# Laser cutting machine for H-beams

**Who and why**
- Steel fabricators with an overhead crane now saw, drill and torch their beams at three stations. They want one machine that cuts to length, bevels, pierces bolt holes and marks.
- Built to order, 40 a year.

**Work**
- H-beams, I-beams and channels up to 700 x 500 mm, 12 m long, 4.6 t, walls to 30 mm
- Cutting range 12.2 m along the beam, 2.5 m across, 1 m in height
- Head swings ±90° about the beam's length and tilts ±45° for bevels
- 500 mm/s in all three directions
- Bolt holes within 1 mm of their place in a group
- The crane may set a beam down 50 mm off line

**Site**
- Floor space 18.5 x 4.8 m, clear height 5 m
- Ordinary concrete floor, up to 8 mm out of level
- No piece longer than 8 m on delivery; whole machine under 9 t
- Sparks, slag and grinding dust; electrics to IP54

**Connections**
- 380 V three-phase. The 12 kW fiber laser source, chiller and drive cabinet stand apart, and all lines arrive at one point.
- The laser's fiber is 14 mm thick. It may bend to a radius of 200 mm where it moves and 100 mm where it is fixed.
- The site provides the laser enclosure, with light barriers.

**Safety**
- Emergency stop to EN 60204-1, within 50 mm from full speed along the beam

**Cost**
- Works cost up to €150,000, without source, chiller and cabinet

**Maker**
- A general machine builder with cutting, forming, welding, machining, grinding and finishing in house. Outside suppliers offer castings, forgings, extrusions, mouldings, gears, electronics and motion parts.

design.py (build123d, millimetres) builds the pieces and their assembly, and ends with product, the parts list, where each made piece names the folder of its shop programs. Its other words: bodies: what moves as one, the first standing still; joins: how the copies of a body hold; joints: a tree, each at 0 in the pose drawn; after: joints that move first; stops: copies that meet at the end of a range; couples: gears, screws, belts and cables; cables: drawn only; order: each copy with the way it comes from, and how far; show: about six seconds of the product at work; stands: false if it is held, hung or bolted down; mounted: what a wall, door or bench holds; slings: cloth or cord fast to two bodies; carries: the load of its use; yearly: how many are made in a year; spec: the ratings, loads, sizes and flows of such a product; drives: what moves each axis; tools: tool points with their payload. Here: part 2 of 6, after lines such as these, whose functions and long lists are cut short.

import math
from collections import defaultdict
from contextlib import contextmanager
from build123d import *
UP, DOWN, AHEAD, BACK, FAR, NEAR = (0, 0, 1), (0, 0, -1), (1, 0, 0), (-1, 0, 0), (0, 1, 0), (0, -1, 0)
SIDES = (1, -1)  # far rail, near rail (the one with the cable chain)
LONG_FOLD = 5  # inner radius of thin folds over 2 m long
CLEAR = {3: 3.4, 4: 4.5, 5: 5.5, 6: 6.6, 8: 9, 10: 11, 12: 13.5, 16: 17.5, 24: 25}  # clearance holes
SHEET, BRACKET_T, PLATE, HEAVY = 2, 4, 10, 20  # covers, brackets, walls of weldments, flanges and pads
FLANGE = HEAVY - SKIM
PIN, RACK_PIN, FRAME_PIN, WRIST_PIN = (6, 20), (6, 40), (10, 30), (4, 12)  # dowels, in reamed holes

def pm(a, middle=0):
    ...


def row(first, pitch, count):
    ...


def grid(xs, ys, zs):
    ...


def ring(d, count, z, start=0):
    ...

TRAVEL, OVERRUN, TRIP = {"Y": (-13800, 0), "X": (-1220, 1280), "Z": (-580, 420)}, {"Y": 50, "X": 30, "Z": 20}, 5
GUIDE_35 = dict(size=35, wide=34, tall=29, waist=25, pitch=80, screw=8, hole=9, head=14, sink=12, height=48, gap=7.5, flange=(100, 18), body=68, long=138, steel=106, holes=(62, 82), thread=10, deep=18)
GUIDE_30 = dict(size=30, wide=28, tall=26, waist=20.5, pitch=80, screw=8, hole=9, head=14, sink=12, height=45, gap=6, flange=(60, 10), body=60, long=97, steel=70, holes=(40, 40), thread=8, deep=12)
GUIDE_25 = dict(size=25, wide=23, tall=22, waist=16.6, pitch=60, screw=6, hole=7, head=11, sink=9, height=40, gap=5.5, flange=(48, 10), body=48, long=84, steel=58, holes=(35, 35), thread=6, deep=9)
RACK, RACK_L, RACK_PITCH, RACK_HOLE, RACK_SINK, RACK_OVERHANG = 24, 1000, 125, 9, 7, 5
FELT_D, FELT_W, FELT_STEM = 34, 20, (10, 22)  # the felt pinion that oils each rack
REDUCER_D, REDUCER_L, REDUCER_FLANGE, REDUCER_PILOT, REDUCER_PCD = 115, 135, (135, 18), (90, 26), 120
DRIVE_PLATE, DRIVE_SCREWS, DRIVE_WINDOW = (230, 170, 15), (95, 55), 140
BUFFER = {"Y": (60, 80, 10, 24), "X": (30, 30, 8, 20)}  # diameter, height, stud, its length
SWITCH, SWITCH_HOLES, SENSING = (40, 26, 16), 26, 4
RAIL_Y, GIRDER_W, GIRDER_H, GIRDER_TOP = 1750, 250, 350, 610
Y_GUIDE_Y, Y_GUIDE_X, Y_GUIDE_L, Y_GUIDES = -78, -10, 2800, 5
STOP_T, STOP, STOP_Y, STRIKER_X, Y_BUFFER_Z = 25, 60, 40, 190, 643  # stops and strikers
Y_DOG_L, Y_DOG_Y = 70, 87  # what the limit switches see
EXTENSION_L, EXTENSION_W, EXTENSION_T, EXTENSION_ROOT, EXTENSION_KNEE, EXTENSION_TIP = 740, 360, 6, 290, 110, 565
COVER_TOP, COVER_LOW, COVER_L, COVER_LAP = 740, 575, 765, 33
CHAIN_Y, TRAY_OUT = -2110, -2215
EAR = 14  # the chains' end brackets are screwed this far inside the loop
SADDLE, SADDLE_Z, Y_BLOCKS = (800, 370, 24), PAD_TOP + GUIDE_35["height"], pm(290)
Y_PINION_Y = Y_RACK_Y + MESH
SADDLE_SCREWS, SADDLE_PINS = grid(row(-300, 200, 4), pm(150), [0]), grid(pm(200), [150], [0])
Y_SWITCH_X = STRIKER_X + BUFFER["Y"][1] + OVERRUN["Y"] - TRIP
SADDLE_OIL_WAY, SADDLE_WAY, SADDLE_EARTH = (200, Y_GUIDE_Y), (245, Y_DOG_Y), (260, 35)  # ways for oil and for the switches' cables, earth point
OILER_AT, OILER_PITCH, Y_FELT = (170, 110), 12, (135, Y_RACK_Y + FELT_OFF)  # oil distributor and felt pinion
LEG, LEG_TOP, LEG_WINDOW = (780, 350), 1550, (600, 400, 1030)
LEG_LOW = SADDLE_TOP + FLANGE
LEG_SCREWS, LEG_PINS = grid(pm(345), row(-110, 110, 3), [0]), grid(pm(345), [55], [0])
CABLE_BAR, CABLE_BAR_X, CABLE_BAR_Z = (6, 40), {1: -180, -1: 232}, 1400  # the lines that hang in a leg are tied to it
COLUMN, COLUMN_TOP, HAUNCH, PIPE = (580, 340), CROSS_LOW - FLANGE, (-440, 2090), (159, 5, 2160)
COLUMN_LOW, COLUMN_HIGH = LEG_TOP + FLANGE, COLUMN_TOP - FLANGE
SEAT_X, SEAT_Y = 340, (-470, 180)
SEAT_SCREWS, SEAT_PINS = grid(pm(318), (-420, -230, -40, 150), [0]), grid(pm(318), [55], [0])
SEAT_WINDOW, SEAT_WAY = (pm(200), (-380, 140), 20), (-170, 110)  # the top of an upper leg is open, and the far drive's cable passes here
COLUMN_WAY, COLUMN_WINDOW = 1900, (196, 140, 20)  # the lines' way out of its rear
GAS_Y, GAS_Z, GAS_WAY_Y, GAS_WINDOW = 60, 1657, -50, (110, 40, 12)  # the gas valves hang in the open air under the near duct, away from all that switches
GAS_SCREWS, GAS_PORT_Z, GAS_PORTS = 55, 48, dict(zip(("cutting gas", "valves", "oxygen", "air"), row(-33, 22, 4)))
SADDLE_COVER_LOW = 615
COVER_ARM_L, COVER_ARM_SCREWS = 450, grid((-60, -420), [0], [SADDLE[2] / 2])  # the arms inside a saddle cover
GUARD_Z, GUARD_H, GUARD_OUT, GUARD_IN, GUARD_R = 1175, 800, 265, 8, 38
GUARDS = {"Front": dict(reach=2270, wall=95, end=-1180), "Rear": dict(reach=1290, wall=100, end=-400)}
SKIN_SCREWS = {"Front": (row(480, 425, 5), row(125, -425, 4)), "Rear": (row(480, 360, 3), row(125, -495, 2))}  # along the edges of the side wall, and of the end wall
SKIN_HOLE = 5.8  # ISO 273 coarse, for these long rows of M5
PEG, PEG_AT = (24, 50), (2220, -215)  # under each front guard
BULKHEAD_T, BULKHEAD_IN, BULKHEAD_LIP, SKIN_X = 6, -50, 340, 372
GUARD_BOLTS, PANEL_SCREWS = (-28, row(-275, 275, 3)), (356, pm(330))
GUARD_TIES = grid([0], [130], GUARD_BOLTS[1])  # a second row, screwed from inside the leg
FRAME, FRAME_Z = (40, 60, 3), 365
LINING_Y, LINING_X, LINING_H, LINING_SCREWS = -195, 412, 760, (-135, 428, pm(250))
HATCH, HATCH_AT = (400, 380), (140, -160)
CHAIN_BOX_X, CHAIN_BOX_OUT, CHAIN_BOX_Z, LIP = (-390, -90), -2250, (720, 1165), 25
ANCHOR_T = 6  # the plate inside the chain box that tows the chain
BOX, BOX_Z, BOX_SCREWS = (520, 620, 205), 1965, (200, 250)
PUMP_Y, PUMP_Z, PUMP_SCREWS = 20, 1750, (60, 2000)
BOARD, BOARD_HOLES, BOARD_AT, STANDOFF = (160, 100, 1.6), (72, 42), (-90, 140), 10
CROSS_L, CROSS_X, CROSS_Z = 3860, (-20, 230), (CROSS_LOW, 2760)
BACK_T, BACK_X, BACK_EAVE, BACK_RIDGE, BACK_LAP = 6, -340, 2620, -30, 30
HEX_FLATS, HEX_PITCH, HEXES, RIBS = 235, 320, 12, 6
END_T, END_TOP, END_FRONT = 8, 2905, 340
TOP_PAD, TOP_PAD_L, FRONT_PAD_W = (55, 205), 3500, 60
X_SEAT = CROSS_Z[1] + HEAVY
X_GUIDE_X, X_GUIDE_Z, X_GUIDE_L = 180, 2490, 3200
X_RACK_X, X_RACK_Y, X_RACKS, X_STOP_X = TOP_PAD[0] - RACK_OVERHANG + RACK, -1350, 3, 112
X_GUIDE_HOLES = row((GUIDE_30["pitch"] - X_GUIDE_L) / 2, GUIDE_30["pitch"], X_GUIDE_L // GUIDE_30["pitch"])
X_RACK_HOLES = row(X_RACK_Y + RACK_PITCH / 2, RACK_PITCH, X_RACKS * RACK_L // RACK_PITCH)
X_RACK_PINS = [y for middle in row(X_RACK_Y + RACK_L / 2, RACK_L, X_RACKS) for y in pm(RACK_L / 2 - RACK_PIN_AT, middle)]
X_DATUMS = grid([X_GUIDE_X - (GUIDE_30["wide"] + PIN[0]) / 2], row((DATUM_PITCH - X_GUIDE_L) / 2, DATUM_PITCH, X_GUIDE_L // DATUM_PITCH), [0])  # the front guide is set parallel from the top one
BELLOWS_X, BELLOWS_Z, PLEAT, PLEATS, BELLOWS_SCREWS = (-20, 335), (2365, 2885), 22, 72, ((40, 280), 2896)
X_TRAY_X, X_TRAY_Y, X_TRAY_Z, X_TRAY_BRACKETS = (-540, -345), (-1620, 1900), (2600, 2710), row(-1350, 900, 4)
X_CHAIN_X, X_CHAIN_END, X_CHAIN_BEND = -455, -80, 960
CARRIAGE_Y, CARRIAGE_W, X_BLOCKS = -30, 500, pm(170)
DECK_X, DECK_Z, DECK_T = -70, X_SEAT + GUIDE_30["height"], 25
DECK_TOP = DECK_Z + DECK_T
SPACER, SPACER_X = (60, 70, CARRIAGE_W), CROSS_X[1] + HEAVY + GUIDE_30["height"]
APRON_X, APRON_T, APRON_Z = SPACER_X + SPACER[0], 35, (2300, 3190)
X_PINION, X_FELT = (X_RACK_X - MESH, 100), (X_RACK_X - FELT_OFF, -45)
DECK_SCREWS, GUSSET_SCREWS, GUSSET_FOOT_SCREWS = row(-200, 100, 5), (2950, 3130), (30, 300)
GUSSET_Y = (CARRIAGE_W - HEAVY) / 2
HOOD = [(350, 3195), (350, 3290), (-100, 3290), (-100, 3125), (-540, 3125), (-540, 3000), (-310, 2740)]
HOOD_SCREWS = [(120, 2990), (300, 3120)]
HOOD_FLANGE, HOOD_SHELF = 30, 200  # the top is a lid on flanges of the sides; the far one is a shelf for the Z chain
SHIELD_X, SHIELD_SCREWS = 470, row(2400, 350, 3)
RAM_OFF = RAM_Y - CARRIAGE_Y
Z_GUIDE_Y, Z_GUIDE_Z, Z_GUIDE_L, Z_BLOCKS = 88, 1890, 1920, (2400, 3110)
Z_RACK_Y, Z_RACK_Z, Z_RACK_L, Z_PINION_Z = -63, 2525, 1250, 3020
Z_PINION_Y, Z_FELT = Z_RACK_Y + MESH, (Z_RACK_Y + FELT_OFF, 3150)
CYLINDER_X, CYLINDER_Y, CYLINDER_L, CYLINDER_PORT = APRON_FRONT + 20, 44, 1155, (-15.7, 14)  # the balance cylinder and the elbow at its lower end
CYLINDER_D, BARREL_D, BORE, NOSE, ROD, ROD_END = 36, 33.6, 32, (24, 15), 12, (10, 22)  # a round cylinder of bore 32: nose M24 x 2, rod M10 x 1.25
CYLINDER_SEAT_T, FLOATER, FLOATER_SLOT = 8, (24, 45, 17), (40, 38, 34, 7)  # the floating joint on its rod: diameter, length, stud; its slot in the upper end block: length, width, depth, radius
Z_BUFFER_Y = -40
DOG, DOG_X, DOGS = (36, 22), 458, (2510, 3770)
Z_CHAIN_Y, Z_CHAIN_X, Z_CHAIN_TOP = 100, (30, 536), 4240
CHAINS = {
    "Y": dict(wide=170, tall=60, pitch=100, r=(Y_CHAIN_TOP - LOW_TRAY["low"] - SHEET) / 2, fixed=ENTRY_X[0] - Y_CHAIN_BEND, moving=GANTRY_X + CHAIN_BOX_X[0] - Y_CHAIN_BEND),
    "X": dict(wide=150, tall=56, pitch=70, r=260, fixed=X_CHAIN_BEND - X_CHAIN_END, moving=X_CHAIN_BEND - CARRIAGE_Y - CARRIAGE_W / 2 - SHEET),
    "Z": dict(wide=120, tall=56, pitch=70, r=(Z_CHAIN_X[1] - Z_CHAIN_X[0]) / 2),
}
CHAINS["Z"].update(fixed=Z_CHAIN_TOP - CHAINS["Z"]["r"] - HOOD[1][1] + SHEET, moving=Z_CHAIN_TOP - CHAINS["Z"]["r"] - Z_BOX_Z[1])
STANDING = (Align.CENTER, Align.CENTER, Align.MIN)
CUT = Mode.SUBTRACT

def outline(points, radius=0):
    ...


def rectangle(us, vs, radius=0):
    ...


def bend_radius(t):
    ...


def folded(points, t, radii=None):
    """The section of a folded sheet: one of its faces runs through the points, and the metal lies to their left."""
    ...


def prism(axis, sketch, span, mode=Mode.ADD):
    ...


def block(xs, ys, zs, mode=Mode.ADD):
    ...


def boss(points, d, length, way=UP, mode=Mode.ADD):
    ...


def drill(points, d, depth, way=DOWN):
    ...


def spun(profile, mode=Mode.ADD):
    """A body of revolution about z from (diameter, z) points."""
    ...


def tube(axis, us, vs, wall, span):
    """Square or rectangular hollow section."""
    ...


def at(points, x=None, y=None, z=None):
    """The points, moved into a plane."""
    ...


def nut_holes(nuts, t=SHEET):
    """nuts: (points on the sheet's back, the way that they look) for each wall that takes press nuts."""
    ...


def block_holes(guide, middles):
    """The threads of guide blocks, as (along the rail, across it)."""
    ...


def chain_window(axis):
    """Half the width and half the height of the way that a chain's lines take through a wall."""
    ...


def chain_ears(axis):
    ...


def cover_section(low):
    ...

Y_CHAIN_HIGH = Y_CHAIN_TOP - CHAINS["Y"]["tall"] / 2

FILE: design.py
# ---------------------------------------------------------------- legs
def drive_screws(x, y, z):
    return grid(pm(DRIVE_SCREWS[0], x), pm(DRIVE_SCREWS[1], y), [z])


def make_drive_plate():
    """Carries a reducer. It slides toward the rack in its slots, which sets the mesh."""
    long, wide, t = DRIVE_PLATE
    with BuildPart() as plate:
        prism("Z", rectangle(pm(long / 2), pm(wide / 2), 10), (0, t))
        Hole(REDUCER_PILOT[0] / 2 + 0.015)
        drill(ring(REDUCER_PCD, 4, t, 45), CLEAR[8], t)
        with BuildSketch():
            with Locations(*drive_screws(0, 0, 0)):
                SlotCenterToCenter(6, CLEAR[10], rotation=90)
        extrude(amount=t, mode=CUT)
    return plate.part


def oiler_screws(valves):
    return OILER_PITCH * valves / 2 + 7


def oiler_valves(valves):
    return row(OILER_PITCH * (1 - valves) / 2, OILER_PITCH, valves)


def make_saddle():
    long, wide, t = SADDLE
    with BuildPart() as saddle:
        prism("Z", rectangle(pm(long / 2), pm(wide / 2), 5), (0, t))
        drill([(0, Y_PINION_Y, t)], DRIVE_WINDOW, t)
        drill([(x, y, t) for x, y in block_holes(GUIDE_35, [(x, Y_GUIDE_Y) for x in Y_BLOCKS])], CLEAR[10], t)
        drill(drive_screws(0, Y_PINION_Y, t), 10, t)
        drill(at(SADDLE_SCREWS, z=t), CLEAR[12], t)
        drill(at(SADDLE_PINS, z=t), FRAME_PIN[0], t)
        drill([(u, Y_DOG_Y, t) for x in pm(Y_SWITCH_X) for u in pm(SWITCH_HOLES / 2, x)], 4, t)
        drill([(u, y, t) for x, y in (SADDLE_OIL_WAY, SADDLE_WAY) for u in pm(x)], 20, t)
        drill(grid(pm(oiler_screws(3), OILER_AT[0]), [OILER_AT[1]], [t]) + [(*SADDLE_EARTH, t)], 5, t)
        drill([(*Y_FELT, t)], FELT_STEM[0], t)
    return saddle.part


def make_striker():
    """Hangs under a saddle and holds a buffer on its face, x = 0."""
    with BuildPart() as striker:
        block((-STOP_T, 0), pm(BUFFER["Y"][0] / 2), (GIRDER_TOP + 5 - SADDLE_Z, 0))
        drill([(0, 0, Y_BUFFER_Z - SADDLE_Z)], BUFFER["Y"][2], STOP_T, BACK)
    return striker.part


def make_leg_sole():
    long, wide, _ = SADDLE
    with BuildPart() as sole:
        prism("Z", rectangle(pm(long / 2), pm(wide / 2), 10), (0, FLANGE))
        prism("Z", rectangle(pm(long / 2 - 55), pm(wide / 2 - 53), 10), (0, FLANGE), CUT)
        drill(SADDLE_SCREWS, 12, FLANGE, UP)
        drill(SADDLE_PINS, FRAME_PIN[0], FLANGE, UP)
    return sole.part


def make_cable_bar():
    with BuildPart() as bar:
        block(pm(CABLE_BAR[0] / 2), pm(LEG[1] / 2 - PLATE), pm(CABLE_BAR[1] / 2))
    return bar.part


def make_leg_wall(outer):
    """The inner and the outer channel of a lower leg."""
    x, y, tall = LEG[0] / 2, LEG[1] / 2, LEG_TOP - FLANGE - LEG_LOW
    side = 1 if outer else -1
    with BuildPart() as wall:
        prism("Z", folded([(side * x, 0), (side * x, side * y), (-side * x, side * y), (-side * x, 0)], PLATE), (0, tall))
        if outer:
            prism("Y", rectangle(pm(LEG_WINDOW[0] / 2), pm(LEG_WINDOW[1] / 2, LEG_WINDOW[2] - LEG_LOW), 40), (0, y), CUT)
            drill([(-x, v, GUARD_Z + z - LEG_LOW) for _, v, z in GUARD_TIES], CLEAR[6], LEG[0], AHEAD)
        else:
            drill([(-x, GUARD_BOLTS[0], GUARD_Z + z - LEG_LOW) for z in GUARD_BOLTS[1]], 10, LEG[0], AHEAD)
            drill([(-x, LINING_SCREWS[0], GUARD_Z + z - LEG_LOW) for z in LINING_SCREWS[2]], 5, LEG[0], AHEAD)
    return wall.part


def make_leg_flange(hole):
    """The tapped top of a lower leg, and the foot of an upper one."""
    with BuildPart() as flange:
        prism("Z", rectangle(pm(LEG[0] / 2), pm(LEG[1] / 2), bend_radius(PLATE) + PLATE), (0, FLANGE))
        prism("Z", rectangle(pm(COLUMN[0] / 2 - 40), pm(COLUMN[1] / 2 - 40), 30), (0, FLANGE), CUT)
        drill(LEG_SCREWS, hole, FLANGE, UP)
        drill(LEG_PINS, FRAME_PIN[0], FLANGE, UP)
    return flange.part


def make_column_cheek(kind="plain"):
    """The front or rear of an upper leg. A rear one opens into a duct; on the near leg the front one carries the pump, and the rear one the gas valves."""
    y, tall = COLUMN[1] / 2, COLUMN_HIGH - COLUMN_LOW
    with BuildPart() as cheek:
        prism("X", outline([(-y, 0), (y, 0), (y, tall), (HAUNCH[0], tall), (HAUNCH[0], tall - 15), (-y, HAUNCH[1] - COLUMN_LOW)]), pm(PLATE / 2))
        drill([(-PLATE / 2, 0, PIPE[2] - COLUMN_LOW)], PIPE[0] + 0.1, PLATE, AHEAD)
        if kind == "pump":
            drill([(-PLATE / 2, v, PUMP_SCREWS[1] - COLUMN_LOW) for v in pm(PUMP_SCREWS[0], PUMP_Y)], 6, PLATE, AHEAD)
            drill([(-PLATE / 2, PUMP_Y, PUMP_Z - 25 - COLUMN_LOW)], 22, PLATE, AHEAD)
        if kind in ("duct", "gas"):
            prism("X", rectangle(pm(COLUMN_WINDOW[0] / 2), pm(COLUMN_WINDOW[1] / 2, COLUMN_WAY - COLUMN_LOW), COLUMN_WINDOW[2]), pm(PLATE), CUT)
        if kind == "gas":
            prism("X", rectangle(pm(GAS_WINDOW[1] / 2, GAS_WAY_Y), pm(GAS_WINDOW[0] / 2, GAS_Z - COLUMN_LOW), GAS_WINDOW[2]), pm(PLATE), CUT)
            drill(grid([PLATE / 2], [GAS_Y], pm(GAS_SCREWS, GAS_Z - COLUMN_LOW)), 5, PLATE, BACK)
    return cheek.part


def make_column_side(box=False):
    """The outer wall of an upper leg; on the near leg it carries the electric box."""
    with BuildPart() as side:
        block(pm(COLUMN[0] / 2 - PLATE), (-PLATE, 0), (0, COLUMN_HIGH - COLUMN_LOW))
        if box:
            drill(grid(pm(BOX_SCREWS[0]), [0], pm(BOX_SCREWS[1], BOX_Z - COLUMN_LOW)), 8, PLATE, NEAR)
            prism("Y", rectangle(pm(BOX_WINDOW[0] / 2), pm(BOX_WINDOW[1] / 2, BOX_Z + BOX_WINDOW_Y - COLUMN_LOW), BOX_WINDOW[2]), (-PLATE, 0), CUT)
    return side.part


def make_column_haunch():
    y, tall = COLUMN[1] / 2, COLUMN_HIGH - COLUMN_LOW
    with BuildPart() as haunch:
        prism("X", folded([(HAUNCH[0], tall - 15), (-y, HAUNCH[1] - COLUMN_LOW), (-y, 0)], PLATE), pm(COLUMN[0] / 2 - PLATE))
    return haunch.part


def make_column_pipe():
    """Takes the lifting bar."""
    with BuildPart() as pipe:
        boss([(-COLUMN[0] / 2, 0, 0)], PIPE[0], COLUMN[0], AHEAD)
        drill([(-COLUMN[0] / 2, 0, 0)], PIPE[0] - 2 * PIPE[1], COLUMN[0], AHEAD)
    return pipe.part


def make_seat_plate(hole):
    """The top of an upper leg, and its tapped seat under the crossbeam."""
    with BuildPart() as seat:
        prism("Z", rectangle(pm(SEAT_X), SEAT_Y, 5), (0, FLANGE))
        prism("Z", rectangle(*SEAT_WINDOW), (0, FLANGE), CUT)
        drill(SEAT_SCREWS, hole, FLANGE, UP)
        drill(SEAT_PINS, FRAME_PIN[0], FLANGE, UP)
    return seat.part


def make_cover_arm():
    """Reaches back from the saddle's edge, x = 0."""
    with BuildPart() as arm:
        block((-COVER_ARM_L, 0), pm(PLATE / 2), (0, SADDLE[2]))
        drill(at(COVER_ARM_SCREWS, y=PLATE / 2), 5, PLATE, NEAR)
    return arm.part


def make_saddle_cover():
    """Travels behind a leg, over guide and rack. x = 0 lies on the saddle's edge."""
    with BuildPart() as cover:
        prism("X", cover_section(SADDLE_COVER_LOW), (-COVER_L - PLATE, -PLATE))
        drill([(x, EXTENSION_W, SADDLE_Z + z) for x, _, z in COVER_ARM_SCREWS], CLEAR[5], 2 * EXTENSION_W, NEAR)
    return cover.part


def make_oil_distributor(valves):
    """The oil comes in at its end toward +x."""
    with BuildPart() as rail:
        block(pm(oiler_screws(valves) + 7), pm(10), (0, 16))
        boss(grid(oiler_valves(valves), [0], [16]), 9, 20)  # metering valves
        drill(grid(pm(oiler_screws(valves)), [0], [16]), CLEAR[5], 16)
    return rail.part


def make_gas_valves():
    """Two solenoid valves, for oxygen and air, each with a non-return valve, and the proportional valve, on one manifold."""
    top = GAS_PORT_Z + 14
    with BuildPart() as valves:
        block(pm(GAS_SCREWS + 10), pm(45), (0, 6))
        block(pm(45), pm(45), (6, top))
        for y in pm(22):
            block((5, 40), pm(16, y), (top, top + 55))
        boss([(-22, 0, top)], 42, 80)
        boss(grid(GAS_PORTS.values(), [-45], [GAS_PORT_Z]), 18, 16, NEAR)
        drill(grid(pm(GAS_SCREWS), [0], [6]), CLEAR[5], 6)
    return valves.part


def make_oil_pump():
    """Its back lies on x = 0."""
    z = PUMP_SCREWS[1] - PUMP_Z
    with BuildPart() as pump:
        prism("Z", rectangle((4, 130), pm(75), 12), (0, 150))  # tank
        prism("Z", rectangle((0, 134), pm(80), 12), (150, 165))
        prism("Z", rectangle((4, 105), (-35, 45), 8), (165, 265))  # motor and timer
        boss([(100, -55, 165)], 36, 22)  # filler
        boss([(30, -58, 205)], 40, 25, AHEAD)  # gauge
        block((36, 48), (-64, -52), (165, 190))
        block((0, 4), pm(78), (150, z + 12))
        drill(grid([0], pm(PUMP_SCREWS[0]), [z]), CLEAR[6], 4, AHEAD)
    return pump.part


# ---------------------------------------------------------------- guards
GUARD_WALL = pm(GUARD_H / 2 - SHEET)
GUARD_ROOT = LEG[0] / 2 + BULKHEAD_T


def skin_screws(name):
    """(points, the way that their heads look) for the side wall and for the end wall."""
    along, across = SKIN_SCREWS[name]
    return (grid(along, [GUARD_OUT], pm(FRAME_Z)), FAR), (grid([GUARDS[name]["reach"]], across, pm(FRAME_Z)), AHEAD)


def make_guard_skin(name):
    reach, wall, end = GUARDS[name].values()
    with BuildPart() as skin:
        prism("Z", folded([(reach - wall, end), (reach, end), (reach, GUARD_OUT), (SKIN_X, GUARD_OUT)], SHEET, (SHEET, GUARD_R)), GUARD_WALL)
        for points, way in skin_screws(name):
            drill(points, SKIN_HOLE, SHEET, -Vector(way))
    return skin.part


LINER_NUTS = [(grid([LINING_SCREWS[1]], [GUARD_IN + SHEET], LINING_SCREWS[2]), FAR)]


def make_guard_liner(reach, wall, end):
    with BuildPart() as liner:
        prism("Z", folded([(GUARD_ROOT, GUARD_IN), (reach - wall, GUARD_IN), (reach - wall, end + SHEET)], SHEET), GUARD_WALL)
        if reach == GUARDS["Front"]["reach"]:
            nut_holes(LINER_NUTS)
    return liner.part


def make_guard_cap(reach, wall, end):
    root, neck = LEG[0] / 2, LEG[1] / 2 + 3
    with BuildPart() as cap:
        with BuildSketch() as plan:
            with BuildLine():
                Polyline((reach - wall, end), (reach, end), (reach, GUARD_OUT), (SKIN_X, GUARD_OUT), (SKIN_X, neck), (root + 1, neck), (root + 1, GUARD_IN), (reach - wall, GUARD_IN), close=True)
            make_face()
            fillet(plan.vertices().sort_by_distance((reach, GUARD_OUT))[0], GUARD_R + SHEET)
            fillet(plan.vertices().sort_by_distance((reach, end))[0], 2 * SHEET)
        extrude(amount=SHEET / 2, both=True)
    return cap.part


def make_guard_bulkhead():
    x, y = GUARD_ROOT, GUARD_OUT - SHEET
    with BuildPart() as bulkhead:
        prism("Z", folded([(x, BULKHEAD_IN), (x, y), (BULKHEAD_LIP, y)], BULKHEAD_T), pm(GUARD_H / 2 - 3 * SHEET))
        drill(grid([x], [GUARD_BOLTS[0]], GUARD_BOLTS[1]), CLEAR[10], BULKHEAD_T, BACK)
        drill(grid([PANEL_SCREWS[0]], [y], PANEL_SCREWS[1]), 6, BULKHEAD_T, NEAR)
        drill(at(GUARD_TIES, x=x), 6, BULKHEAD_T, BACK)
        drill(grid([x], [130], pm(130)), 120, BULKHEAD_T, BACK)
    return bulkhead.part


FRAME_Y = GUARD_OUT - SHEET  # the frame's tubes lie against the skin, which is screwed to them


def frame_tube(length, holes):
    """Along x, with its outer face on y = 0."""
    tube("X", (-FRAME[0], 0), pm(FRAME[1] / 2), FRAME[2], (0, length))
    drill(grid(holes, [0], [0]), 5, FRAME[2], NEAR)


def make_side_tube(name):
    with BuildPart() as bar:
        frame_tube(GUARDS[name]["reach"] - SHEET - FRAME[0] - GUARD_ROOT, [x - GUARD_ROOT for x in SKIN_SCREWS[name][0]])
    return bar.part


def make_end_tube(name):
    """Its mitre lies in the skin's round corner."""
    with BuildPart() as bar:
        frame_tube(FRAME_Y - GUARDS[name]["end"] - 10, [FRAME_Y - y for y in SKIN_SCREWS[name][1]])
        prism("Z", outline([(0, -FRAME[0]), (FRAME[0], 0), (0, 0)]), pm(FRAME[1] / 2), CUT)
    return bar.part


def make_guard_peg():
    with BuildPart() as peg:
        Cylinder(PEG[0] / 2, PEG[1], align=STANDING)
    return peg.part


CHAIN_BOX_SCREWS = [(CHAIN_BOX_X[1] + LIP / 2, z) for z in (830, 1110)] + [(x, CHAIN_BOX_Z[1] + LIP / 2) for x in (-320, -140)]
HATCH_SCREWS = grid(pm(HATCH[0] / 2 - 10, HATCH_AT[0]), [0], pm(HATCH[1] / 2 - 10, HATCH_AT[1]))
SIDE_PANEL_NUTS = [([(-x, -SHEET, z) for x, _, z in HATCH_SCREWS] + [(-x, -SHEET, z - GUARD_Z) for x, z in CHAIN_BOX_SCREWS], NEAR)]
PANEL_WINDOW, PANEL_WINDOW_AT = (175, 200, 15), (212, -150)  # inside the chain box
CHAIN_BOX_WAY = CHAIN_Y + RAIL_Y + GUARD_OUT
CHAIN_BOX_EARS = grid([CHAIN_BOX_X[0]], pm(chain_ears("Y"), CHAIN_BOX_WAY), [Y_CHAIN_HIGH - CHAINS["Y"]["tall"] / 2 - EAR])
CHAIN_BOX_WINDOW = (pm(chain_window("Y")[0], CHAIN_BOX_WAY), pm(chain_window("Y")[1], Y_CHAIN_HIGH), 5)


def make_side_panel(near):
    """Closes the guard beside a leg. Its face is y = 0, and the leg lies toward -y."""
    deep = GUARD_OUT - LEG[1] / 2 - 3
    with BuildPart() as panel:
        prism("X", folded([(0, -GUARD_H / 2), (0, GUARD_H / 2), (-deep, GUARD_H / 2)], SHEET), pm(SKIN_X - 1))
        drill(grid(pm(PANEL_SCREWS[0]), [0], PANEL_SCREWS[1]), CLEAR[6], SHEET, NEAR)
        if near:  # it hangs the other way round, so x counts toward the tail
            prism("Y", rectangle(pm(HATCH[0] / 2 - 22, -HATCH_AT[0]), pm(HATCH[1] / 2 - 22, HATCH_AT[1]), 10), (-SHEET, 0), CUT)
            prism("Y", rectangle(pm(PANEL_WINDOW[0] / 2, PANEL_WINDOW_AT[0]), pm(PANEL_WINDOW[1] / 2, PANEL_WINDOW_AT[1]), PANEL_WINDOW[2]), (-SHEET, 0), CUT)
            nut_holes(SIDE_PANEL_NUTS)
        else:
            for x in pm(230):  # finger holds
                prism("Y", rectangle(pm(45, x), pm(13, 305), 10), (-SHEET, 0), CUT)
    return panel.part


def make_hatch():
    with BuildPart() as hatch:
        prism("Y", rectangle(pm(HATCH[0] / 2, HATCH_AT[0]), pm(HATCH[1] / 2, HATCH_AT[1]), 5), (-SHEET, 0))
        prism("Y", rectangle(pm(45, HATCH_AT[0]), pm(10, HATCH_AT[1] + HATCH[1] / 2 - 40), 8), (-SHEET, 0), CUT)
        drill(HATCH_SCREWS, CLEAR[5], SHEET, NEAR)
    return hatch.part


def make_leg_lining():
    """The white sheet round the inside of a lower leg."""
    rear, half = -LEG[0] / 2 - SHEET, LINING_H / 2
    with BuildPart() as lining:
        tab = GUARD_IN - SHEET
        prism("Z", folded([(rear, LINING_SCREWS[0] + 15), (rear, LINING_Y), (LINING_X, LINING_Y), (LINING_X, tab), (LINING_SCREWS[1] + 12, tab)], SHEET), pm(half - 5))
        prism("X", folded([(-LEG[1] / 2 - 1, half), (LINING_Y, half), (LINING_Y, -half), (-LEG[1] / 2 - 1, -half)], SHEET), (rear + 5, LINING_X - 5))
        drill(grid([rear], [LINING_SCREWS[0]], LINING_SCREWS[2]), CLEAR[5], SHEET, AHEAD)
        drill(grid([LINING_SCREWS[1]], [GUARD_IN], LINING_SCREWS[2]), CLEAR[5], SHEET, NEAR)
    return lining.part


def make_chain_box():
    """Takes the moving end of the Y chain. y = 0 lies on the guard."""
    (x0, x1), (z0, z1), out, gap = CHAIN_BOX_X, CHAIN_BOX_Z, CHAIN_BOX_OUT + RAIL_Y + GUARD_OUT, 2 * SHEET + 1
    with BuildPart() as box:
        prism("Z", folded([(x0, 0), (x0, out), (x1, out), (x1, -SHEET), (x1 + LIP, -SHEET)], SHEET), (z0 + gap, z1 - gap))
        prism("X", folded([(-SHEET, z1 + LIP), (-SHEET, z1), (out, z1), (out, z0), (0, z0)], SHEET), (x0 + gap, x1 - gap))
        prism("X", rectangle(*CHAIN_BOX_WINDOW), (x0, x0 + SHEET), CUT)
        drill(CHAIN_BOX_EARS, CLEAR[5], SHEET, AHEAD)
        drill([(x, 0, z) for x, z in CHAIN_BOX_SCREWS], CLEAR[5], SHEET, NEAR)
    return box.part


def make_chain_anchor():
    """Welded to the chain box's rear wall, roof and floor; the chain's end is screwed into it."""
    x, (z0, z1), out = CHAIN_BOX_X[0] + SHEET, CHAIN_BOX_Z, CHAIN_BOX_OUT + RAIL_Y + GUARD_OUT
    with BuildPart() as anchor:
        prism("X", rectangle((out + 2 * SHEET + 1, -1), (z0 + SHEET, z1 - SHEET)), (x, x + ANCHOR_T))
        prism("X", rectangle(*CHAIN_BOX_WINDOW), (x, x + ANCHOR_T), CUT)
        drill(at(CHAIN_BOX_EARS, x=x), 5, ANCHOR_T, AHEAD)
    return anchor.part


# ---------------------------------------------------------------- electric box: z points away from the leg, y up
DOOR_GAP, DOOR_LIP, GASKET, DOOR_SWING = 3, 22, (12, 3), 214  # the door swings until it lies on the duct
HINGE, HINGE_PIN = (12, 40), (6, 25)  # diameter and length of each half, and of the pin
HINGES = grid([-BOX[0] / 2 - DOOR_GAP - SHEET - HINGE[0] / 2 - 1], pm(200), [BOX[2] - DOOR_LIP])
TONGUE, TONGUE_Z, KEEPER = (45, 18, 4), -18.2, (26, 40, 3)
BOX_WINDOW, BOX_WINDOW_Y, VENT_AT = (220, 60, 15), -215, (150, -BOX[1] / 2, 100)  # the lines' way from the leg, and the vent underneath
BOX_WAYS = dict(zip(("control", "switches", "tail switch", "head switch", "pump", "valves", "fieldbus", "head"), row(-84, 24, 8)))
NODE_PORTS = dict(zip(("terminals", "fieldbus", "head"), row(-26, 26, 3)))
TERMINALS_AT, NODE_AT, LOCK_AT, PANEL_Z, PANEL_T = (0, -10), (125, 140), (BOX[0] / 2 - 60, 0), SHEET + 10, 3
TERMINAL_SCREWS, NODE_SCREWS = grid(pm(140, TERMINALS_AT[0]), TERMINALS_AT[1:], [0]), grid(pm(55, NODE_AT[0]), NODE_AT[1:], [0])
PLATE_NUTS = [(TERMINAL_SCREWS + NODE_SCREWS, DOWN)]


def pan(x, y, low, high):
    """A sheet with four walls; its outer face is z = low."""
    gap = 2 * SHEET + 1
    for axis, a, b in (("Y", x, y), ("X", y, x)):
        section = [(-a, high), (-a, low), (a, low), (a, high)]
        prism(axis, folded(section if high > low else section[::-1], SHEET), pm(b - gap))
        for side in SIDES:  # past the bends, the walls reach out to the corners
            prism(axis, rectangle((side * a, side * (a - SHEET)), (low + math.copysign(gap + 1, high - low), high)), pm(b - SHEET - 0.2))


def make_electric_box():
    with BuildPart() as box:
        pan(BOX[0] / 2, BOX[1] / 2, 0, BOX[2] - 2 * SHEET)
        drill(grid(pm(BOX_SCREWS[0]), pm(BOX_SCREWS[1]), [0]), CLEAR[8], SHEET, UP)
        prism("Z", rectangle(pm(BOX_WINDOW[0] / 2), pm(BOX_WINDOW[1] / 2, BOX_WINDOW_Y), BOX_WINDOW[2]), (0, SHEET), CUT)
        drill([VENT_AT], 22.5, SHEET, FAR)
    return box.part


def make_box_door():
    with BuildPart() as door:
        pan(BOX[0] / 2 + DOOR_GAP + SHEET, BOX[1] / 2 + DOOR_GAP + SHEET, BOX[2], BOX[2] - DOOR_LIP)
        drill([(*LOCK_AT, BOX[2])], 22.5, SHEET)
    return door.part


def make_door_gasket():
    """Foam inside the door; the box's rim sinks a third of the way into it"""
    x, y, span = BOX[0] / 2 + 1, BOX[1] / 2 + 1, (BOX[2] - SHEET - GASKET[1], BOX[2] - SHEET)
    with BuildPart() as gasket:
        block(pm(x), pm(y), span)
        block(pm(x - GASKET[0]), pm(y - GASKET[0]), span, CUT)
    return gasket.part


def make_hinge_pin():
    """The lower half of a weld-on hinge, whose foot reaches the box's wall."""
    with BuildPart() as half:
        boss([(0, 0, 0)], *HINGE, NEAR)
        block((0, -HINGES[0][0] - BOX[0] / 2), (-HINGE[1], 0), (-5, -2))
        boss([(0, 0, 0)], *HINGE_PIN, FAR)
    return half.part


def make_hinge_cap():
    """The upper half, whose foot reaches the door's lip."""
    with BuildPart() as half:
        boss([(0, 0, 0)], *HINGE, FAR)
        block((0, HINGE[0] / 2 + 1), (0, HINGE[1]), (1, 5))
        drill([(0, 0, 0)], HINGE_PIN[0] + 0.1, HINGE_PIN[1] + 2, FAR)
    return half.part


def make_corner_seal():
    """A bead of sealant that closes a folded corner of the box from inside; the corner is the origin"""
    with BuildPart() as bead:
        Box(10, 10, BOX[2] - 3 * SHEET, align=Align.MIN)
        floor = bead.edges().group_by(Axis.Z)[0]
        fillet([floor.sort_by(Axis.X)[0], floor.sort_by(Axis.Y)[0]], bend_radius(SHEET))
        chamfer(bead.edges().filter_by(Axis.Z).sort_by_distance((10, 10, 0))[0], 5)
    return bead.part


def make_lock_housing():
    with BuildPart() as lock:
        prism("Z", rectangle(pm(14), pm(32), 4), (0, 6))
        boss([(0, 0, 0)], 22, 18, DOWN)
        drill([(0, 0, 6)], 14.1, 24)
        drill([(0, 0, 6)], 18.1, 4)
    return lock.part


def make_lock_plug():
    with BuildPart() as plug:
        spun([(0, TONGUE_Z), (14, TONGUE_Z), (14, 2), (18, 2), (18, 6), (0, 6)])
        block(pm(4), pm(4), (TONGUE_Z - TONGUE[2] + 0.5, TONGUE_Z))
        block(pm(1), pm(5), (3, 6), CUT)  # for the key
        drill([(0, 0, TONGUE_Z - TONGUE[2])], 6, 15, UP)
    return plug.part


def make_lock_tongue():
    """Hangs down when the door is free; its bevelled edges draw the door onto its gasket."""
    long, wide, t = TONGUE
    with BuildPart() as tongue:
        block(pm(wide / 2), (-long, wide / 2), (TONGUE_Z - t, TONGUE_Z))
        chamfer(tongue.edges().filter_by(Axis.Y).group_by(Axis.Z)[-1], 1.5)
        block(pm(4.05), pm(4.05), (TONGUE_Z - t, TONGUE_Z), CUT)
    return tongue.part


def make_lock_keeper():
    """Stands on the inside of the box's wall, x = 0; the tongue turns under it."""
    with BuildPart() as keeper:
        block((-KEEPER[0], 0), pm(KEEPER[1] / 2), (0, KEEPER[2]))
    return keeper.part


def make_box_vent():
    """Lets heat and damp out."""
    with BuildPart() as vent:
        spun([(16, -12), (22, -12), (22, 0), (30, 0), (30, 10), (26, 12), (0, 12), (0, 9), (16, 9)])
    return vent.part


def board_holes(z):
    return grid(pm(BOARD_HOLES[0], BOARD_AT[0]), pm(BOARD_HOLES[1], BOARD_AT[1]), [z])


def make_mounting_plate():
    with BuildPart() as plate:
        prism("Z", rectangle(pm(BOX_SCREWS[0] + 20), pm(BOX_SCREWS[1] + 20), 5), (0, PANEL_T))
        prism("Z", rectangle(pm(130), (-300, -170), 15), (0, PANEL_T), CUT)
        drill(grid(pm(BOX_SCREWS[0]), pm(BOX_SCREWS[1]), [0]), CLEAR[8], PANEL_T, UP)
        drill(board_holes(0), 3, PANEL_T, UP)
        nut_holes(PLATE_NUTS, PANEL_T)
    return plate.part


def make_interface_board():
    with BuildPart() as board:
        block(pm(BOARD[0] / 2), pm(BOARD[1] / 2), (0, BOARD[2]))
        drill(grid(pm(BOARD_HOLES[0]), pm(BOARD_HOLES[1]), [0]), 3.2, BOARD[2], UP)
    return board.part


def make_standoff():
    with BuildPart() as standoff:
        with BuildSketch():
            RegularPolygon(2.75, 6, major_radius=False)
        extrude(amount=STANDOFF)
        boss([(0, 0, 0)], 3, 6, DOWN)
        drill([(0, 0, STANDOFF)], 3, 7)
    return standoff.part


def make_terminal_rail():
    """Twenty-four terminals on a 35 mm top-hat rail to EN 60715."""
    with BuildPart() as rail:
        block(pm(150), pm(17.5), (0, 2))
        with Locations((0, 0, 2)), GridLocations(10, 1, 24, 1):
            Box(9.4, 48, 42, align=STANDING)
        drill(grid(pm(140), [0], [2]), CLEAR[5], 2)
    return rail.part


def make_io_node():
    """The fieldbus node; the board's plug goes in at its side."""
    with BuildPart() as node:
        block(pm(65), pm(45), (0, 6))
        block(pm(45), pm(45), (6, 75))
        boss(grid(NODE_PORTS.values(), [-45], [23]), 18, 16, NEAR)
        drill(grid(pm(55), [0], [6]), CLEAR[5], 6)
    return node.part


# ---------------------------------------------------------------- crossbeam
BACK_TOP = CROSS_Z[1] + BACK_T
BACK_SLOPE = math.atan2(BACK_TOP - BACK_EAVE, BACK_RIDGE - BACK_X)
RIB_WAY, GROMMET = (SEAT_WAY[0], 2490), (34, 40)  # the way to the far leg; bore and hole of its grommets, which pass a plug
RIB_Y, X_TRAY_BRACKET_SCREWS = row(-HEX_PITCH * (RIBS - 1), 2 * HEX_PITCH, RIBS), (2510, 2560)


def make_cross_tube():
    with BuildPart() as beam:
        tube("Y", CROSS_X, (0, CROSS_Z[1] - CROSS_Z[0]), PLATE, pm(CROSS_L / 2))
    return beam.part

def make_cross_back():
    """The sloping back with its hexagons; z = 0 is the crossbeam's underside."""
    low = CROSS_Z[0]
    points = [(BACK_LAP, BACK_TOP), (BACK_RIDGE, BACK_TOP), (BACK_X, BACK_EAVE), (BACK_X, low), (CROSS_X[0] + 4, low)]
    middle = ((BACK_X + BACK_RIDGE) / 2, 0, (BACK_TOP + BACK_EAVE) / 2 - low)
    with BuildPart() as back:
        prism("Y", folded([(x, z - low) for x, z in points], BACK_T), pm(CROSS_L / 2))
        with BuildSketch(Plane(middle, x_dir=FAR, z_dir=(-math.sin(BACK_SLOPE), 0, math.cos(BACK_SLOPE)))):
            with GridLocations(HEX_PITCH, 1, HEXES, 1):
                RegularPolygon(HEX_FLATS / 2, 6, major_radius=False)
        extrude(amount=-BACK_T, mode=CUT)
        drill(grid([SEAT_WAY[0]], pm(RAIL_Y + SEAT_WAY[1]), [0]), GROMMET[1], BACK_T, UP)
        drill(grid([BACK_X], X_TRAY_BRACKETS, [z - low for z in X_TRAY_BRACKET_SCREWS]), 8, BACK_T, AHEAD)
    return back.part


def make_cross_rib():
    inner, low, x = BACK_X + BACK_T, CROSS_Z[0] + BACK_T, CROSS_X[0]
    under = lambda u: BACK_EAVE + (u - BACK_X) * math.tan(BACK_SLOPE) - BACK_T / math.cos(BACK_SLOPE)
    points = [(inner + 15, low), (x - 15, low), (x, low + 15), (x, under(x) - 25), (x - 25, under(x - 25)), (inner + 15, under(inner + 15)), (inner, under(inner) - 15), (inner, low + 15)]
    with BuildPart() as rib:
        prism("Y", outline([(u, z - CROSS_Z[0]) for u, z in points]), pm(BACK_T / 2))
        drill([(RIB_WAY[0], -BACK_T / 2, RIB_WAY[1] - CROSS_Z[0])], GROMMET[1], BACK_T, FAR)
    return rib.part


def make_cross_end():
    low = CROSS_Z[0]
    points = [(BACK_X, COLUMN_TOP), (END_FRONT, COLUMN_TOP), (END_FRONT, END_TOP), (BELLOWS_X[0] - 5, END_TOP), (BELLOWS_X[0] - 5, BACK_TOP + 18), (BACK_X, BACK_EAVE + 12)]
    with BuildPart() as end:
        prism("Y", outline([(x, z - low) for x, z in points]), pm(END_T / 2))
        drill(grid(BELLOWS_SCREWS[0], [-END_T / 2], [BELLOWS_SCREWS[1] - low]), 5, END_T, FAR)
        drill([(sum(CROSS_X) / 2, -END_T / 2, 30)], 9, END_T, FAR)  # vent
    return end.part


TOP_PAD_PINS = X_DATUMS + grid([X_RACK_X - RACK_HOLE], X_RACK_PINS, [0])


def make_cross_top_pad():
    with BuildPart() as pad:
        block(TOP_PAD, pm(TOP_PAD_L / 2), (0, HEAVY))
        drill(grid([X_GUIDE_X], X_GUIDE_HOLES, [HEAVY]), GUIDE_30["screw"], HEAVY)
        drill(grid([X_RACK_X - RACK_HOLE], X_RACK_HOLES, [HEAVY]), 6, HEAVY)
        drill(at(TOP_PAD_PINS, z=HEAVY), PIN[0], HEAVY)
    return pad.part


def make_cross_front_pad():
    with BuildPart() as pad:
        block((0, HEAVY), pm(X_GUIDE_L / 2), pm(FRONT_PAD_W / 2))
        drill(grid([HEAVY], X_GUIDE_HOLES, [0]), GUIDE_30["screw"], HEAVY, BACK)
    return pad.part


def make_x_stop():
    """An upright for the buffer, and a toe that the limit switch sees. Its face is x = 0."""
    toe, buffer, back = DECK_Z - SWITCH[2] - SENSING - X_SEAT, DECK_Z + 12 - X_SEAT, -40
    top, reach = buffer + BUFFER["X"][0] / 2 + 3, CARRIAGE_W / 2 + BUFFER["X"][1] - X_SWITCH_Y + OVERRUN["X"] - TRIP
    with BuildPart() as stop:
        prism("Y", outline([(back, 0), (reach, 0), (reach, toe), (0, toe), (0, top), (back, top)]), pm(STOP_T / 2))
        drill([(0, 0, buffer)], BUFFER["X"][2], -back, BACK)
    return stop.part


def make_bellows(length):
    """Pleated fabric over the crossbeam's top and front, with a frame at each end; it runs from y = 0."""
    (x0, x1), (z0, z1), t, frame = BELLOWS_X, BELLOWS_Z, 1.5, 3
    folds = [(frame + (length - 2 * frame) * k / (2 * PLEATS), (PLEAT - t) * (k % 2)) for k in range(2 * PLEATS + 1)]

    def pleated(inset):
        with BuildPart() as body:
            prism("X", outline([(frame, z0), *[(y, z1 - inset - dip) for y, dip in folds], (length - frame, z0)]), (x0, x1))
            prism("Z", outline([(x0, frame), *[(x1 - inset - dip, y) for y, dip in folds], (x0, length - frame)]), (z0, z1), Mode.INTERSECT)
        return body.part

    with BuildPart() as bellows:
        add(pleated(0))
        add(pleated(t), mode=CUT)
        for span in ((0, frame), (length - frame, length)):
            prism("Y", outline([(x0, z1 - PLEAT), (x1 - PLEAT, z1 - PLEAT), (x1 - PLEAT, z0), (x1, z0), (x1, END_TOP), (x0, END_TOP)]), span)
        drill(grid(BELLOWS_SCREWS[0], [0], [BELLOWS_SCREWS[1]]), CLEAR[5], length, FAR)
    return bellows.part


X_TRAY_SCREWS = pm(40, X_CHAIN_X)
X_CHAIN_LOW = X_TRAY_Z[0] + SHEET + CHAINS["X"]["tall"] / 2
X_CHAIN_HIGH = X_TRAY_Z[0] + SHEET + 2 * CHAINS["X"]["r"] - CHAINS["X"]["tall"] / 2
X_LID_SCREWS = row(X_TRAY_Y[0] + 100, 650, 3)
X_TRAY_NUTS = [(grid([X_TRAY_X[0] + SHEET], X_LID_SCREWS, [X_TRAY_Z[1] - X_TRAY_Z[0] - 14]), AHEAD)]
X_LID_NUTS = [(grid(pm(chain_ears("X"), X_CHAIN_X), [X_CHAIN_END - SHEET], [SHEET + CHAINS["X"]["tall"] + EAR]), NEAR)]


def make_x_tray_bracket():
    """z = 0 is its top."""
    with BuildPart() as bracket:
        prism("Y", folded([(BACK_X, -110), (BACK_X, 0), (X_TRAY_X[0] + 15, 0)], BACK_T), pm(25))
        drill([(BACK_X, 0, z - X_TRAY_Z[0]) for z in X_TRAY_BRACKET_SCREWS], CLEAR[8], BACK_T, BACK)
        drill(grid(X_TRAY_SCREWS, [0], [0]), 6, BACK_T)
    return bracket.part


def make_x_tray():
    (x0, x1), tall = X_TRAY_X, X_TRAY_Z[1] - X_TRAY_Z[0]
    with BuildPart() as tray:
        prism("Y", folded([(x0, tall), (x0, 0), (x1, 0), (x1, tall)], SHEET, (LONG_FOLD, LONG_FOLD)), X_TRAY_Y)
        drill(grid(X_TRAY_SCREWS, X_TRAY_BRACKETS, [SHEET]), CLEAR[6], SHEET)
        nut_holes(X_TRAY_NUTS)
    return tray.part


def make_x_tray_lid():
    """Covers the lines up to the X chain, whose fixed end it holds."""
    (x0, x1), top, gap = X_TRAY_X, X_TRAY_Z[1] - X_TRAY_Z[0] + SHEET + 2, 2 * SHEET + 1
    with BuildPart() as lid:
        prism("Y", folded([(x1 + SHEET + 0.5, top - 30), (x1 + SHEET + 0.5, top), (x0 - SHEET, top), (x0 - SHEET, top - 30)], SHEET), (X_TRAY_Y[0] + 1, X_CHAIN_END - gap))
        prism("X", folded([(X_CHAIN_END, CHAINS["X"]["tall"] + 2), (X_CHAIN_END, top), (X_CHAIN_END - 30, top)], SHEET), (x0 + gap, x1 - gap))
        drill(grid([x0 - SHEET], X_LID_SCREWS, [top - SHEET - 16]), CLEAR[5], SHEET, AHEAD)
        nut_holes(X_LID_NUTS)
    return lid.part


DUCT_WINDOW, DUCT_WINDOW_AT = (170, 84, 10), (sum(X_TRAY_X) / 2, X_TRAY_Z[0] + 48)


def duct_line(low, top):
    """A duct's wall, from the crossbeam round to the leg."""
    x = X_TRAY_X[0] - SHEET
    return [(X_TRAY_X[1], top - 90), (X_TRAY_X[1], top), (x, top), (x, low + 60), (x + 60, low), (-COLUMN[0] / 2 - 2, low)]


def make_duct_wall(y, low, top):
    with BuildPart() as wall:
        prism("Y", folded(duct_line(low, top), SHEET), pm((y[1] - y[0]) / 2 - SHEET))
    return wall.part


def make_duct_side(y, low, top, window=False):
    leg = duct_line(low, top)[-1][0]
    with BuildPart() as side:
        prism("Y", outline([*duct_line(low, top)[1:], (leg, COLUMN_HIGH - 15), (X_TRAY_X[1], COLUMN_HIGH - 15)]), pm(SHEET / 2))
        if window:
            prism("Y", rectangle(pm(DUCT_WINDOW[0] / 2, DUCT_WINDOW_AT[0]), pm(DUCT_WINDOW[1] / 2, DUCT_WINDOW_AT[1]), DUCT_WINDOW[2]), pm(SHEET), CUT)
    return side.part


# ---------------------------------------------------------------- carriage
X_SWITCH_Y = CARRIAGE_W / 2 - 50
TOP_BLOCK_HOLES = [(x, y) for y, x in block_holes(GUIDE_30, [(y, X_GUIDE_X) for y in X_BLOCKS])]
FRONT_BLOCK_HOLES = block_holes(GUIDE_30, [(y, X_GUIDE_Z) for y in X_BLOCKS])
Z_BLOCK_HOLES = [(y, z) for z, y in block_holes(GUIDE_25, [(z, y) for z in Z_BLOCKS for y in pm(Z_GUIDE_Y, RAM_OFF)])]
SPACER_SCREWS, DECK_PINS = [(y, z) for y in pm(CARRIAGE_W / 2 - 20) for z in pm(20, X_GUIDE_Z)], [(y, DECK_Z + DECK_T / 2) for y in pm(150)]
APRON_SCREWS = [(y, DECK_Z + DECK_T / 2) for y in DECK_SCREWS] + [(y, z) for y in pm(GUSSET_Y) for z in GUSSET_SCREWS]
Z_DATUMS = [(RAM_OFF - Z_GUIDE_Y - (GUIDE_25["body"] + PIN[0]) / 2, z) for z in Z_BLOCKS]  # the near blocks are pushed against these pins
Z_DRIVE_SCREWS = [(y, z) for z, y, _ in drive_screws(Z_PINION_Z, RAM_OFF + Z_PINION_Y, 0)]
Z_SWITCHES = (DOGS[0] + TRAVEL["Z"][1] + TRIP + DOG[0] / 2, DOGS[1] + TRAVEL["Z"][0] - TRIP - DOG[0] / 2)
CYLINDER_SCREWS, Z_SWITCH_X, APRON_SINK = grid([APRON_X + 12], pm(20), [0]), DOG_X - 4, dict(frame=9, z_blocks=8)
DECK_WAY, DECK_OIL_WAY, HUB_AT = (X_STOP_X, -60), (290, 10), (250, -80)  # ways for the switches' cables and for oil
APRON_WAYS = {"switches": (-212, 3050, 14), "air": (RAM_OFF + CYLINDER_Y + CYLINDER_PORT[1], 2880, 40), "oil": (RAM_OFF - Z_GUIDE_Y, 2880, 14)}  # y, z, diameter
DECK_OILER_AT, REGULATOR_AT, REGULATOR_PORT = (300, 140), (-35, -130), (28, 20)
DECK_OILER_SCREWS, REGULATOR_SCREWS = grid(DECK_OILER_AT[:1], pm(oiler_screws(10), DECK_OILER_AT[1]), [0]), grid(REGULATOR_AT[:1], pm(28, REGULATOR_AT[1]), [0])
DECK_EARTH = (250, 40)
HUB_SCREWS = grid(HUB_AT[:1], pm(48, HUB_AT[1]), [0])


def make_sensor_hub():
    """Gathers four limit switches into one cable."""
    with BuildPart() as hub:
        prism("Z", rectangle(pm(15), pm(55), 5), (0, 18))
        boss(grid([0], row(-30, 20, 4), [18]), 14, 14)
        drill(grid([0], pm(48), [18]), CLEAR[4], 18)
    return hub.part


def make_air_regulator():
    """Holds the balance cylinder at 6 bar, and lets out what a down stroke pushes back; its safety valve opens at 8. The air flows toward +x."""
    reach, z = REGULATOR_PORT
    with BuildPart() as regulator:
        block(pm(20), pm(35), (0, 5))
        block(pm(20), pm(20), (5, 50))
        boss([(0, 0, 50)], 32, 30)  # knob
        boss([(-reach, 0, z)], 14, 2 * reach, AHEAD)
        boss([(20, 0, 40)], 12, 24, AHEAD)  # safety valve
        drill([(0, y - REGULATOR_AT[1], 5) for _, y, _ in REGULATOR_SCREWS], CLEAR[5], 5)
    return regulator.part


def make_deck():
    """The carriage's top plate; z = 0 is its underside."""
    with BuildPart() as deck:
        block((DECK_X, APRON_X), pm(CARRIAGE_W / 2), (0, DECK_T))
        drill([(*X_PINION, DECK_T)], DRIVE_WINDOW, DECK_T)
        drill([(x, y, DECK_T) for x, y in TOP_BLOCK_HOLES] + grid(GUSSET_FOOT_SCREWS, pm(GUSSET_Y), [DECK_T]), CLEAR[8], DECK_T)
        drill([(x, y, DECK_T) for y, x, _ in drive_screws(X_PINION[1], X_PINION[0], 0)], 10, DECK_T)
        drill([(X_STOP_X, v, DECK_T) for y in pm(X_SWITCH_Y) for v in pm(SWITCH_HOLES / 2, y)], 4, DECK_T)
        drill([(*DECK_WAY, DECK_T), (*DECK_OIL_WAY, DECK_T)], 22, DECK_T)
        drill([(*X_FELT, DECK_T)], FELT_STEM[0], DECK_T)
        drill(at(HUB_SCREWS, z=DECK_T), 4, DECK_T)
        drill(at([DECK_EARTH, *DECK_OILER_SCREWS, *REGULATOR_SCREWS], z=DECK_T), 5, DECK_T)
        drill(grid([APRON_X], DECK_SCREWS, [DECK_T / 2]), 8, 24, BACK)
        drill([(APRON_X, y, z - DECK_Z) for y, z in DECK_PINS], RACK_PIN[0], RACK_PIN[1] / 2 + 2, BACK)
    return deck.part


def make_apron():
    """The carriage's upright plate; x = 0 is its back, z = 0 its lower edge."""
    low, tall = APRON_Z[0], APRON_Z[1] - APRON_Z[0]
    front = lambda points: [(APRON_T, y, z - low) for y, z in points]
    with BuildPart() as apron:
        block((0, APRON_T), pm(CARRIAGE_W / 2), (0, tall))
        drill(front([(RAM_OFF + Z_PINION_Y, Z_PINION_Z)]), DRIVE_WINDOW - 2, APRON_T, BACK)
        drill(front(SPACER_SCREWS + APRON_SCREWS), CLEAR[8], APRON_T, BACK)
        drill(front(SPACER_SCREWS + APRON_SCREWS), 15, APRON_SINK["frame"], BACK)
        drill(front(DECK_PINS + Z_DATUMS), PIN[0], APRON_T, BACK)
        drill(at(front(Z_BLOCK_HOLES), x=0), 11, APRON_SINK["z_blocks"], AHEAD)
        drill(front(Z_BLOCK_HOLES), CLEAR[6], APRON_T, BACK)
        drill(front(Z_DRIVE_SCREWS + [(RAM_OFF + Z_FELT[0], Z_FELT[1])]), 10, APRON_T, BACK)
        drill(front([(130, 2680)]), 160, APRON_T, BACK)  # lightening
        for y, z, d in APRON_WAYS.values():
            drill(front([(y, z)]), d, APRON_T, BACK)
        drill([(APRON_T / 2, RAM_OFF + Z_BUFFER_Y, tall)], 8, 24)
        drill([(APRON_T / 2, RAM_OFF + Z_BUFFER_Y, 0)], 8, 24, UP)
        drill([(x - APRON_X, RAM_OFF + CYLINDER_Y + y, tall) for x, y, _ in CYLINDER_SCREWS], 6, 18)
        drill([(APRON_T / 2, -CARRIAGE_W / 2, z - low) for z in SHIELD_SCREWS], 5, 14, FAR)
    return apron.part


def make_apron_spacer():
    """It is screwed to the front X blocks first. The apron then finds its height on it, so that the two guides don't strain each other."""
    t = SPACER[0]
    front = lambda points: [(t, y, z - X_GUIDE_Z) for y, z in points]
    with BuildPart() as spacer:
        block((0, t), pm(SPACER[2] / 2), pm(SPACER[1] / 2))
        drill(front(FRONT_BLOCK_HOLES), CLEAR[8], t, BACK)
        drill(front(FRONT_BLOCK_HOLES), 15, APRON_SINK["frame"], BACK)
        drill(front(SPACER_SCREWS), 8, 24, BACK)
    return spacer.part


def make_gusset():
    tall = APRON_Z[1] - DECK_TOP
    with BuildPart() as gusset:
        prism("Y", outline([(BELLOWS_X[0], 0), (APRON_X, 0), (APRON_X, tall), (250, tall), (BELLOWS_X[0], 80)]), pm(HEAVY / 2))
        drill([(x, -HEAVY / 2, BELLOWS_SCREWS[1] - DECK_TOP) for x in BELLOWS_SCREWS[0]], 5, HEAVY, FAR)
        drill([(x, -HEAVY / 2, z - DECK_TOP) for x, z in HOOD_SCREWS], 6, HEAVY, FAR)
        drill([(APRON_X, 0, z - DECK_TOP) for z in GUSSET_SCREWS], 8, 24, BACK)
        drill(grid(GUSSET_FOOT_SCREWS, [0], [0]), 8, 24, UP)
    return gusset.part


HOOD_WAY = (Z_CHAIN_X[0] + CHAINS["Z"]["tall"] / 2, Z_CHAIN_Y - CARRIAGE_Y)
HOOD_HIGH, HOOD_LOW = HOOD[1][1] - SHEET, HOOD[3][1] - SHEET  # what the lid lies on
HOOD_FLANGES = {HOOD_HIGH: (HOOD[2][0] + 6, HOOD[1][0] - 6), HOOD_LOW: (-380, HOOD[3][0] - 6)}
HOOD_SHELF_X, HOOD_NOTCH = (-20, 160), ((25, 115), (65, CARRIAGE_W))
LID_EDGE_SCREWS, LID_IN = [(-60, HOOD_HIGH), (310, HOOD_HIGH), (-140, HOOD_LOW), (-340, HOOD_LOW)], 15
LID_SHELF_SCREWS, LID_BACK_SCREWS = grid((0, 140), [70], [HOOD_HIGH]), grid([HOOD[4][0] + LID_IN], pm(120), [HOOD_LOW])
HOOD_SIDE_Y = (CARRIAGE_W + SHEET) / 2
LID_SCREWS = [(x, y, z + SHEET) for x, y, z in [(x, y, z) for x, z in LID_EDGE_SCREWS for y in pm(HOOD_SIDE_Y - LID_IN)] + LID_SHELF_SCREWS + LID_BACK_SCREWS]
HOOD_BACK_NUTS = [(at(LID_BACK_SCREWS, z=HOOD_LOW - SHEET), DOWN)]


def hood_side_nuts(side):
    under = [(x, -side * LID_IN, z - SHEET) for x, z in LID_EDGE_SCREWS]
    if side < 0:
        return [(under, DOWN)]
    shelf = LID_SHELF_SCREWS + grid([HOOD_WAY[0] + CHAINS["Z"]["tall"] / 2 + EAR], pm(chain_ears("Z"), HOOD_WAY[1]), [HOOD_HIGH])
    ears = grid(pm(chain_ears("X"), X_CHAIN_X), [-SHEET / 2], [X_CHAIN_HIGH - CHAINS["X"]["tall"] / 2 - EAR])
    return [(under + [(x, y - HOOD_SIDE_Y, z - SHEET) for x, y, z in shelf], DOWN), (ears, NEAR)]


def make_hood_top():
    """The lid. It comes off with both chains and all lines in place."""
    with BuildPart() as hood:
        prism("Y", folded(HOOD[:5], SHEET), pm(CARRIAGE_W / 2 - 0.5))
        prism("Z", rectangle(*HOOD_NOTCH, 5), (HOOD_HIGH, HOOD_HIGH + SHEET), CUT)
        drill(LID_SCREWS, CLEAR[5], SHEET)
    return hood.part


def make_hood_back():
    x = HOOD[4][0]
    with BuildPart() as back:
        prism("Y", folded([(x + 25, HOOD_LOW), (x, HOOD_LOW), *HOOD[5:]], SHEET), pm(CARRIAGE_W / 2))
        nut_holes(HOOD_BACK_NUTS)
    return back.part


def make_hood_side(side):
    """The far one holds the ends of two chains. Its ways are open at an edge, so the lines are laid in with their plugs on."""
    y, bend, (u, v) = side * SHEET / 2, 2 * SHEET, HOOD_WAY
    top = [(x, z - SHEET - bend) for x, z in HOOD[1:5]]
    with BuildPart() as wall:
        prism("Y", outline([*top, *HOOD[5:], (-170, HOOD[-1][1]), (-60, 2800), (-60, DECK_TOP + 10), (HOOD[0][0], DECK_TOP + 10)]), pm(SHEET / 2))
        for z, span in HOOD_FLANGES.items():
            prism("X", folded([(y, z - 20), (y, z), (y - side * HOOD_FLANGE, z)][::side], SHEET), span)
        drill([(x, -SHEET / 2, z) for x, z in HOOD_SCREWS], CLEAR[6], SHEET, FAR)
        drill(grid(BELLOWS_SCREWS[0], [-SHEET / 2], [BELLOWS_SCREWS[1]]), CLEAR[5], SHEET, FAR)
        if side > 0:
            block(HOOD_SHELF_X, (y - HOOD_SHELF, y - HOOD_FLANGE), (HOOD_HIGH - SHEET, HOOD_HIGH))
            prism("Z", rectangle(pm(chain_window("Z")[1], u), (-CARRIAGE_W, v + chain_window("Z")[0] - HOOD_SIDE_Y), 5), (HOOD_HIGH - SHEET, HOOD_HIGH), CUT)
            prism("Y", rectangle(pm(chain_window("X")[0], X_CHAIN_X), (X_CHAIN_HIGH - chain_window("X")[1], HOOD_HIGH), 5), pm(SHEET), CUT)
        nut_holes(hood_side_nuts(side))
    return wall.part


def make_shield():
    """Covers the near Z guide and carries the Z limit switches; y = 0 lies on the apron's edge."""
    t = BRACKET_T
    with BuildPart() as shield:
        prism("Z", folded([(APRON_X, -t), (SHIELD_X + 10, -t), (SHIELD_X + 10, 18)], t), (APRON_Z[0] + 40, APRON_Z[1] + 10))
        drill(grid([APRON_X + APRON_T / 2], [0], SHIELD_SCREWS), CLEAR[5], t, NEAR)
        drill([(Z_SWITCH_X, 0, v) for z in Z_SWITCHES for v in pm(SWITCH_HOLES / 2, z)], 4, t, NEAR)
    return shield.part


def make_cylinder_bracket():
    """Its origin lies on the cylinder's axis. The cylinder is turned in it until its elbow stands free, and then its nut is drawn tight."""
    t = CYLINDER_SEAT_T
    with BuildPart() as bracket:
        block((APRON_X - CYLINDER_X, 18), pm(30), (0, t))
        drill([(0, 0, t)], CLEAR[NOSE[0]], t)
        drill([(x - CYLINDER_X, y, t) for x, y, _ in CYLINDER_SCREWS], CLEAR[6], t)
    return bracket.part


PORT_Z = 40 - CYLINDER_L
